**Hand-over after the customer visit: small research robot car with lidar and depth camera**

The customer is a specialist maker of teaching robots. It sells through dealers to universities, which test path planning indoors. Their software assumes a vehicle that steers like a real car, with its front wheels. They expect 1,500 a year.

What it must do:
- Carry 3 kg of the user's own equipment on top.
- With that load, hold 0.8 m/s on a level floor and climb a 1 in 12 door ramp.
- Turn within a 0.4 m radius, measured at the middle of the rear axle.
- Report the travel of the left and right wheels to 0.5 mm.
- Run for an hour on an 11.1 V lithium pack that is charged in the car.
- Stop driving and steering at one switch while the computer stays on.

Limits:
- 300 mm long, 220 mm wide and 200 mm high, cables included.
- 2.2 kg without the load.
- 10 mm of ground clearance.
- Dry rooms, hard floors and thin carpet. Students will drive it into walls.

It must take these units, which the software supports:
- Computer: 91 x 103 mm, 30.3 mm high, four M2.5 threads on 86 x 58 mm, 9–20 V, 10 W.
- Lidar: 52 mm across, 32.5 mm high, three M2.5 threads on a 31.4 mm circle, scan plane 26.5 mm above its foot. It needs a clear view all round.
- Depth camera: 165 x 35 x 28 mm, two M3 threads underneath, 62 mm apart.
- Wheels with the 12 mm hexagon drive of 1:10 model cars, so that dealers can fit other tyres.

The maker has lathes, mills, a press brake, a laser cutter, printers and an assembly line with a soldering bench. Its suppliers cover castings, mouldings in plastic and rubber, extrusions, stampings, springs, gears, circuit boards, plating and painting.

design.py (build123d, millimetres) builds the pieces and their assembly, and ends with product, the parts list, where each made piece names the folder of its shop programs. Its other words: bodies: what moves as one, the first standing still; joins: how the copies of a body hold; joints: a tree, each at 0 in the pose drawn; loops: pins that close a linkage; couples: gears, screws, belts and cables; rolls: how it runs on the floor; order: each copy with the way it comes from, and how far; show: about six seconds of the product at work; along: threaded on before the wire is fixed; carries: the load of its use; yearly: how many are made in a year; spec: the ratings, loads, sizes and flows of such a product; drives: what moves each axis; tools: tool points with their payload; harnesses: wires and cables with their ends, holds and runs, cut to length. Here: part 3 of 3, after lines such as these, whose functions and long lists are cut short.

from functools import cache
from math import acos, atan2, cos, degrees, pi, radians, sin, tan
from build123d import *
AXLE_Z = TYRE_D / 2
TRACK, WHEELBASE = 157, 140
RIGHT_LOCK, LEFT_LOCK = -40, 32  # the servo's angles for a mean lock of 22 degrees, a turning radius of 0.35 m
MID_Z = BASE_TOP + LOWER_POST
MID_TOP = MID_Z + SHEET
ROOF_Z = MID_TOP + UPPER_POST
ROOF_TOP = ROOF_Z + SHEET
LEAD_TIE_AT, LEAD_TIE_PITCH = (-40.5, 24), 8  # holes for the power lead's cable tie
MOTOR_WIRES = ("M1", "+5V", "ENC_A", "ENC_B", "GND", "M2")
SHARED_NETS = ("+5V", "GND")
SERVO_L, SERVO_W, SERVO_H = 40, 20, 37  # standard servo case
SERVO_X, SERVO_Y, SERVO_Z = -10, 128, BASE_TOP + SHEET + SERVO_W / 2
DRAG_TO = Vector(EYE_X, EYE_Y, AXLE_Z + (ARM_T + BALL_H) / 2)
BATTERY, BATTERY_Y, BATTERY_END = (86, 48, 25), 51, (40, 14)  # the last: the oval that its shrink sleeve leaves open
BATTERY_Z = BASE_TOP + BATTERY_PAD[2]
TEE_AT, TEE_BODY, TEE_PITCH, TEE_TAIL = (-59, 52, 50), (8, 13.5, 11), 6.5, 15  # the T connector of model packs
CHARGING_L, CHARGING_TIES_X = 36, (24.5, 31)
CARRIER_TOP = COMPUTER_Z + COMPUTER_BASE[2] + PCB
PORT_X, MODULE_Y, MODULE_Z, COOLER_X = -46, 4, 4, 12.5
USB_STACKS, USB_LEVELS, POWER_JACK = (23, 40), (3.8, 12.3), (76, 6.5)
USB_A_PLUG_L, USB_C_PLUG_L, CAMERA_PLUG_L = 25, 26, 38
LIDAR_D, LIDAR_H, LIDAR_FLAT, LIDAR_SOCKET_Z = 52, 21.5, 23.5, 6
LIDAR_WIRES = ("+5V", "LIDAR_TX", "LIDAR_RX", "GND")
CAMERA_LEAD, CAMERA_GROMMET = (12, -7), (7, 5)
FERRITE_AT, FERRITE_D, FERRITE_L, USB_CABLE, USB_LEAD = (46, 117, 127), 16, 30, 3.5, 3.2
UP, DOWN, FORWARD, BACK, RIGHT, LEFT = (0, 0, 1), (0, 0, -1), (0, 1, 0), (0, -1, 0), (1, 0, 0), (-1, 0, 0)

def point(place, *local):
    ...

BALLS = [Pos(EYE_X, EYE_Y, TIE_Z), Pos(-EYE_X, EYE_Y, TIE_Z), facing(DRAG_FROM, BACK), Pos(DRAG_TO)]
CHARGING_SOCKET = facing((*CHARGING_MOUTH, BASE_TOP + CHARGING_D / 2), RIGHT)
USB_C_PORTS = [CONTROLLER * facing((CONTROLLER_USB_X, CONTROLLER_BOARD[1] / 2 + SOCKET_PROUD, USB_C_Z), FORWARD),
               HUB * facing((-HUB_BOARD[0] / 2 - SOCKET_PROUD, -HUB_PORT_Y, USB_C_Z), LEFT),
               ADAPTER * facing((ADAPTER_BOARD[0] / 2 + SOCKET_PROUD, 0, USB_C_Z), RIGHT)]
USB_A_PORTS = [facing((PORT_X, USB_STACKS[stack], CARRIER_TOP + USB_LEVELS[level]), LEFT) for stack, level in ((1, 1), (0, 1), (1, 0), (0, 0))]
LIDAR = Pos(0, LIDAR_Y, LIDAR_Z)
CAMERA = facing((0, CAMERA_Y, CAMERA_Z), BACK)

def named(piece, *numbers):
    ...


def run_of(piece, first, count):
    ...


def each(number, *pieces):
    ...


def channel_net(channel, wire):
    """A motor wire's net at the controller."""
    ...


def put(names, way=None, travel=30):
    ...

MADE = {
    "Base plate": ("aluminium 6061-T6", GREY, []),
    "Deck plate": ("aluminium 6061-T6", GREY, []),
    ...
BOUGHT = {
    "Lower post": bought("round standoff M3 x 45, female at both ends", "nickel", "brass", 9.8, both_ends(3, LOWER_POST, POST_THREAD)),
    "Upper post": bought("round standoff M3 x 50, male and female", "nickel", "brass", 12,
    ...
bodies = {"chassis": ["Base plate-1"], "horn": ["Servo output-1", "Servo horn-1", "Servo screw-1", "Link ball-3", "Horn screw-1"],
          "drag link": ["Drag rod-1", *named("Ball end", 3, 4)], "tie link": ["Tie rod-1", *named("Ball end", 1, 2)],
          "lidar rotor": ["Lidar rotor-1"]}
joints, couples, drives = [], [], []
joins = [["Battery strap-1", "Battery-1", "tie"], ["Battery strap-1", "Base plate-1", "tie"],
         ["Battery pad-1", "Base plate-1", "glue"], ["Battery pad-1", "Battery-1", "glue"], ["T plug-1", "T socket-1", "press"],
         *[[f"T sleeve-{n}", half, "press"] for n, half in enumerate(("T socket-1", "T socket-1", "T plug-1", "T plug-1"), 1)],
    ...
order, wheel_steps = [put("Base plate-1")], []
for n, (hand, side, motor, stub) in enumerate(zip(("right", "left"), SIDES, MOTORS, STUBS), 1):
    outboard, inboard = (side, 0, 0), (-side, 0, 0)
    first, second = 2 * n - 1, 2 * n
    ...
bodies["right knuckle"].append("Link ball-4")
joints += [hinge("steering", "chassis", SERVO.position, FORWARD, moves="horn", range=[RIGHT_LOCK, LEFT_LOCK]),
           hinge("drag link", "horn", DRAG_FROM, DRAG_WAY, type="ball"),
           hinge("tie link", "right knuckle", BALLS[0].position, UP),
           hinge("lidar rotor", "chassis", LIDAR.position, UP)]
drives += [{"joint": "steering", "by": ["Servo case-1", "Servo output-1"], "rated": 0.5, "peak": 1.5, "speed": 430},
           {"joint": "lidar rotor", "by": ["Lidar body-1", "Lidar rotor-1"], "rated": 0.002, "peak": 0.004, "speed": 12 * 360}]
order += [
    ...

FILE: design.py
    {"group": "controller", "steps": [
        put("Controller board-1"), put([*named("Pin socket", 1, 2), "USB C socket-1", "Display spacer-1"], UP), put("Display screw-1", DOWN),
        put("Radio module-1", UP), put(["Display module-1", "Display glass-1"], UP), put("Display screw-2", UP)]},
    {"group": "top deck", "steps": [
        put("Deck plate-2"), put("@lidar", UP), put(run_of("Bracket nut", 17, 3), UP, 8), put(run_of("Bracket screw", 17, 3), DOWN),
        put(run_of("Stack screw", 1, 4), DOWN), put(run_of("Hub spacer", 1, 4), UP), put("@hub", UP),
        put(run_of("Board spacer", 1, 4), UP), put("@controller", UP), put(run_of("Board screw", 1, 4), UP)]},
    {"group": "camera", "steps": [put(each(1, "Camera shell", "Camera optics", "Camera front")), put(named("Camera spacer", 1, 2), DOWN)]},
    # The tower is built from the top down, so that a straight driver reaches each screw, and camera and lidar stay aligned when it is opened
    {"group": "tower", "steps": [
        put("@top deck"), put(run_of("Upper post", 1, 4), DOWN), put([*named("Post screw", 5, 6), *named("Nose screw", 1, 2)], UP),
        put("@camera", UP), put(named("Nose screw", 3, 4), DOWN), put("@middle deck", DOWN, 50), put(run_of("Lower post", 1, 4), DOWN)]},
    put("@tower", UP, 60), put(run_of("Post screw", 1, 4), DOWN),
    {"group": "power plug", "steps": [put("T plug-1"), put(named("T sleeve", 3, 4), FORWARD, 8)]},
    # Plugs, inline sockets and the ferrite come on their leads; each is put in a step of its own
    put("Ferrite-1", RIGHT), put("USB C plug-1", FORWARD, 10), put("USB C plug-2", LEFT, 10), put("USB C plug-3", RIGHT, 10),
    put([*named("USB A plug", 1, 2, 3), "Camera plug-1", "Wireless adapter-1"], LEFT, 15), put("@power plug", FORWARD, 10),
    *wheel_steps]


# ---------------------------------------------------------------- wiring
# VBAT  11.1 V 5 A, from the pack, which cuts off at 10 A: battery lead and power lead, AWG16 (12 A), to the controller
# VSYS  behind the controller's 8 A fuse and its power switch, which turns off all the car
# VCOMP 1.5 A, from VSYS through a 3 A fuse: the computer, by AWG22 (5 A) and a barrel plug
# VM    3.5 A, from VSYS through the stop switch's transistor, which cuts both gear motors and the servo. Each motor has a DRV8870 bridge,
#       limited to 3 A, and a ribbon; a blocked one takes 2.8 A for the seconds until its 1.1 A protector opens
# +6V   3 A, from a converter on VM: the servo, by its own lead, with a timer's pulse
# +5V   0.3 A, from a converter on VSYS: radio, 3.3 V regulator, and the encoders, which timers read through the ribbons
# USB   5 V 0.9 A a port, from the computer: camera, hub, the lidar's adapter, and the controller's serial port

def socket_end(board, ref, **more):
    return {"board": board, "ref": ref, **more}


def own_lead(unit, at, out, row, pitch):
    return {"on": unit, "by": "lead", "at": at, "out": out, "row": row, "pitch": pitch}


def usb_a_end(port, plug, length):
    return {"on": "Computer sockets-1", "drawn": plug, "by": "USB-A", "at": point(USB_A_PORTS[port], 0, 0, length), "out": LEFT}


def motor_ribbon(n, name, channel, *way):
    return {"name": name, "after": "@left drive",
            "ends": {"controller": socket_end("Controller board-1", f"J{n}", after="@tower", keyed="an L or R label on the plug"),
                     "motor": socket_end(f"Encoder board-{n}", "J1")},
            "runs": [{"via": ["controller", 0, *way, "motor"], "cover": "bonded", "dressed": True}],
            "wires": [[wire if wire in SHARED_NETS else f"{channel_net(channel, wire)}>{wire}", f"controller.{pin}", f"motor.{pin}",
                       "AWG24 white", 1 if wire in ("M1", "M2") else 0.02] for pin, wire in enumerate(MOTOR_WIRES, 1)]}


def usb_lead(n, name, out, amps, *way, **holds):
    device = {"on": f"USB C socket-{n}", "drawn": f"USB C plug-{n}", "by": "USB-C", "at": point(USB_C_PORTS[n - 1], 0, 0, USB_C_PLUG_L), "out": out}
    return {"name": name, "ends": {"device": device, "host": usb_a_end(n - 1, f"USB A plug-{n}", USB_A_PLUG_L)},
            "holds": holds, "runs": [["device", *way, "host"]],
            "cables": [{"kind": "white USB cable", "d": USB_LEAD, "from": "device", "to": "host", "amps": amps}]}


def taped(deck, at, along):
    return {"by": "tape", "on": f"Deck plate-{deck}", "at": at, "along": along}


def tee_end(piece, way):
    return {"on": piece, "by": "solder", "at": list(Vector(TEE_AT) + Vector(way) * TEE_TAIL), "out": way, "row": UP, "pitch": TEE_PITCH}


harnesses = [
    motor_ribbon(1, "Right motor ribbon", "A", [-21.5, -35, 138], [-20.5, -40, 126], [-14.5, -37, 92], [-12.5, -31, 76], [-12, -21, 70.5],
                 [-11.5, -5, 70.5], [-11, -1.5, 62], [-10.5, -15.2, 57], [-10.5, -19.1, 46.4]),
    motor_ribbon(2, "Left motor ribbon", "B", [1.5, -35, 138], [0.5, -40, 126], [-1, -37, 92], [-1, -31, 76], [0, -23, 70.5],
                 [3, -6, 70.5], [5.5, 3, 61], [8, 15.2, 57], [9.5, 19.1, 46.4]),
    {"name": "Servo lead",
     "ends": {"servo": own_lead("Servo case-1", [-SERVO_L / 2, SERVO_Y + SERVO_H - 4, SERVO_Z], LEFT, FORWARD, 1.4),
              "controller": socket_end("Controller board-1", "J10")},
     "holds": {"tape": taped(1, [10, 120, MID_Z - 1], BACK), "rear tape": taped(1, [41, 34, MID_Z - 1], BACK)},
     "runs": [{"via": ["servo", 82, [-27, 161, 40], [-18, 158, 56], [8, 140, 62], "tape", 92, [25, 77, 62], "rear tape", 203, [42, 19, 61], [43, 9, 65],
                       [49, 7, 73], [52, 2, 95], [58, 3, 116], [56, 6.5, 128], [44, 6.5, 131], [14, 9, 132], [7, 26, 131], [3, 40, 133],
                       [1.2, 43, 148], [1.2, 38, 160], "controller"], "cover": "bonded", "dressed": True}],
     "wires": [[net, f"servo.{pin}", f"controller.{pin}", f"AWG24 {colour}", amps]
               for pin, (net, colour, amps) in enumerate((("GND", "brown", 1), ("+6V", "red", 1), ("SERVO1", "orange", 0.01)), 1)]},
    {"name": "Battery lead",
     "ends": {"pack": own_lead("Battery-1", [-BATTERY[0] / 2, BATTERY_Y - 15, AXLE_Z], LEFT, UP, 3),
              "tee": tee_end("T socket-1", BACK)},
     "runs": [["pack", 42, [-52, 30, 35], [-55, 25, 45], "tee"]],
     "wires": [["VBAT", "pack.1", "tee.1", "AWG16 silicone red", 5], ["GND", "pack.2", "tee.2", "AWG16 silicone black", 5]]},
    {"name": "Charging lead", "after": "Charging socket-1",
     "ends": {"pack": own_lead("Battery-1", [-24, BATTERY_Y + BATTERY[1] / 2, BATTERY_Z + 6], FORWARD, UP, 1.6),
              "socket": {"on": "Charging socket-1", "by": "mould", "at": point(CHARGING_SOCKET, 0, 0, -CHARGING_L), "out": LEFT,
                         "row": UP, "pitch": 1.6}},
     "runs": [{"via": ["pack", 45, [-16, 87, 27], "socket"], "cover": "sleeve"}],
     "wires": [["VBAT", "pack.1", "socket.1", "AWG24 red", 2], ["GND", "pack.2", "socket.2", "AWG24 black", 2]]},

    {"name": "Power lead",
     "ends": {"tee": tee_end("T plug-1", FORWARD), "controller": socket_end("Controller board-1", "J5")},
     "holds": {"front tie": {"tie": "Deck plate-1", "at": [-39, 78, MID_Z - 3.5], "along": [0.4, -0.9, 0]},
               "rear tie": {"tie": "Deck plate-1", "at": [*LEAD_TIE_AT, MID_Z - 3.5], "along": BACK},
               "sleeve end": {"at": [-41.5, 2.5, ROOF_TOP + 3], "along": [-0.3, 0, 1]}},
     "runs": [["tee", 50, [-53, 91, 55], "front tie"],
              {"via": ["front tie", 57, "rear tie", 90, [-40.5, 8, 61.5], [-42, 2, 67], [-50, 0, 74], [-51, 1, 96], [-41, 2.5, 114], "sleeve end"],
               "cover": "sleeve"},
              ["sleeve end", 35, [-46, 5, 133], [-46, 12, 141], "controller"]],
     "wires": [["VBAT", "tee.1", "controller.1", "AWG16 silicone red", 5], ["GND", "tee.2", "controller.2", "AWG16 silicone black", 5]]},
    {"name": "Computer lead",
     "ends": {"controller": socket_end("Controller board-1", "J17"),
              "computer": {"on": "Computer carrier-1", "by": "barrel", "at": [PORT_X, POWER_JACK[0], CARRIER_TOP + POWER_JACK[1]], "out": LEFT,
                           "exit": UP}},
     "holds": {"tape": taped(2, [-34, 26, ROOF_Z - 2.2], FORWARD)},
     "runs": [{"via": ["controller", 60, [-43, -2, 129], [-39, -3, 118], [-35, 8, 111], "tape", 80, [-40, 50, 108], [-54, 70, 113], "computer"],
               "cover": "sleeve"}],
     "wires": [["VCOMP", "controller.2", "computer.1", "AWG22 silicone red", 1.5], ["GND", "controller.1", "computer.2", "AWG22 silicone black", 1.5]]},
    {"name": "Lidar lead",
     "ends": {"lidar": {"on": "Lidar body-1", "by": "JST ZH 4", "at": point(LIDAR, 0, -LIDAR_FLAT, LIDAR_SOCKET_Z), "out": BACK, "row": LEFT},
              "adapter": socket_end("Adapter board-1", "J2")},
     "runs": [{"via": ["lidar", 0, [0, 89, 143], [-3, 94, 132], [-7, 100, 118], [-20, 108, 100], [-36, 116, 90], "adapter"],
               "cover": "sleeve", "dressed": True}],
     "wires": [[net, f"lidar.{pin}", f"adapter.{pin}", f"AWG28 {colour}", amps]
               for pin, (net, colour, amps) in enumerate(zip(LIDAR_WIRES, ("red", "yellow", "green", "black"), (0.4, 0.01, 0.01, 0.4)), 1)]},
    usb_lead(1, "Controller lead", FORWARD, 0.1, 76, [9, 73, 132], [-2, 64, 122], "tape", 106, [-35, 19, 121.5], [-42, 11, 118], [-54, 7, 110],
             [-72, 16, 108], [-84, 30, 101], tape=taped(2, [-24, 33, ROOF_TOP + 1.8], [-0.6, -0.8, 0])),
    # The hub's lead lies open on the deck, outside the board stack's spacers, so that no plug is threaded under a board
    usb_lead(2, "Hub lead", LEFT, 0.5, 64, [-51, -15, 124], [-38, -28, 122], "loop", 82, [-17, -15, 121], [-27, -8, 121], [-40, -8, 118],
             [-50, -5, 111], [-57, 8, 112], "tape", 83, [-62, 44, 108], [-82, 40, 100],
             loop=taped(2, [-19, -25, ROOF_TOP + 1.8], [1, 1, 0]), tape=taped(2, [-52, 24, ROOF_Z - 1.8], FORWARD)),
    usb_lead(3, "Adapter lead", RIGHT, 0.4, 70, [34, 114, 75], [42, 102, 76], [32, 91, 72], "tape", 152, [-14, 90, 78], [-38, 72, 103],
             [-70, 60, 101], [-83, 50, 92], tape=taped(1, [10, 91, MID_TOP + 1.8], LEFT)),
    {"name": "Camera lead",
     "ends": {"camera": {"on": "Camera shell-1", "by": "lead", "at": point(CAMERA, *CAMERA_LEAD, 0), "out": BACK},
              "host": usb_a_end(3, "Camera plug-1", CAMERA_PLUG_L)},
     "holds": {"ferrite": {"by": "Ferrite-1", "at": FERRITE_AT, "along": BACK}, "tape": taped(2, [-44, 48, ROOF_Z - 2], [-1, -0.3, 0])},
     "runs": [["camera", 62, "ferrite", 132, [36, 88, 125], [18, 92, 125], [5, 99, 118], [-8, 88, 110],
               "tape", 83, [-70, 42, 111], [-94, 35, 102], [-96, 27, 90], "host"]],
     "cables": [{"kind": "black USB cable", "d": USB_CABLE, "from": "camera", "to": "host", "amps": 0.4}]},
]

show, elapsed = [], 0
for seconds, move in ((0.5, {}), (1.8, {"roll": 350}), (0.6, {"steering": LEFT_LOCK}), (1, {"steering": RIGHT_LOCK}),
                      (0.6, {"steering": 0}), (1.8, {"roll": 0})):
    elapsed += seconds
    show.append({"move": {**move, "lidar rotor": round(6 * 360 * elapsed)}, "seconds": seconds})

product = {
    "name": "Ackermann research robot car with lidar and depth camera",
    "yearly": 1500,
    "pieces": {**{name: {"folder": name.lower().replace(" ", "_"), "material": material, "finish": finish,
                         **({"threads": threads} if threads else {})}
                  for name, (material, finish, threads) in MADE.items()}, **BOUGHT},
    "bodies": bodies,
    "joins": joins,
    "joints": joints,
    "loops": [{"between": ["drag link", "right knuckle"], "type": "ball", "at": list(DRAG_TO), "axis": UP},
              {"between": ["tie link", "left knuckle"], "at": list(BALLS[1].position), "axis": UP}],
    "couples": couples,
    "drives": drives,
    "rolls": {"along": FORWARD, "wheels": [["right rear wheel", "Tyre-1"], ["left rear wheel", "Tyre-2"],
                                           ["right front wheel", "Tyre-3"], ["left front wheel", "Tyre-4"]]},
    "tools": [{"on": "Deck plate-2", "at": [0, WHEELBASE / 2, ROOF_TOP], "payload_kg": 3}],
    "carries": [{"on": ["Deck plate-2"], "newtons": 30}],
    "harnesses": harnesses,
    "order": order,
    "show": show,
    "spec": {"grams": 2150, "volts": 11.1},
}
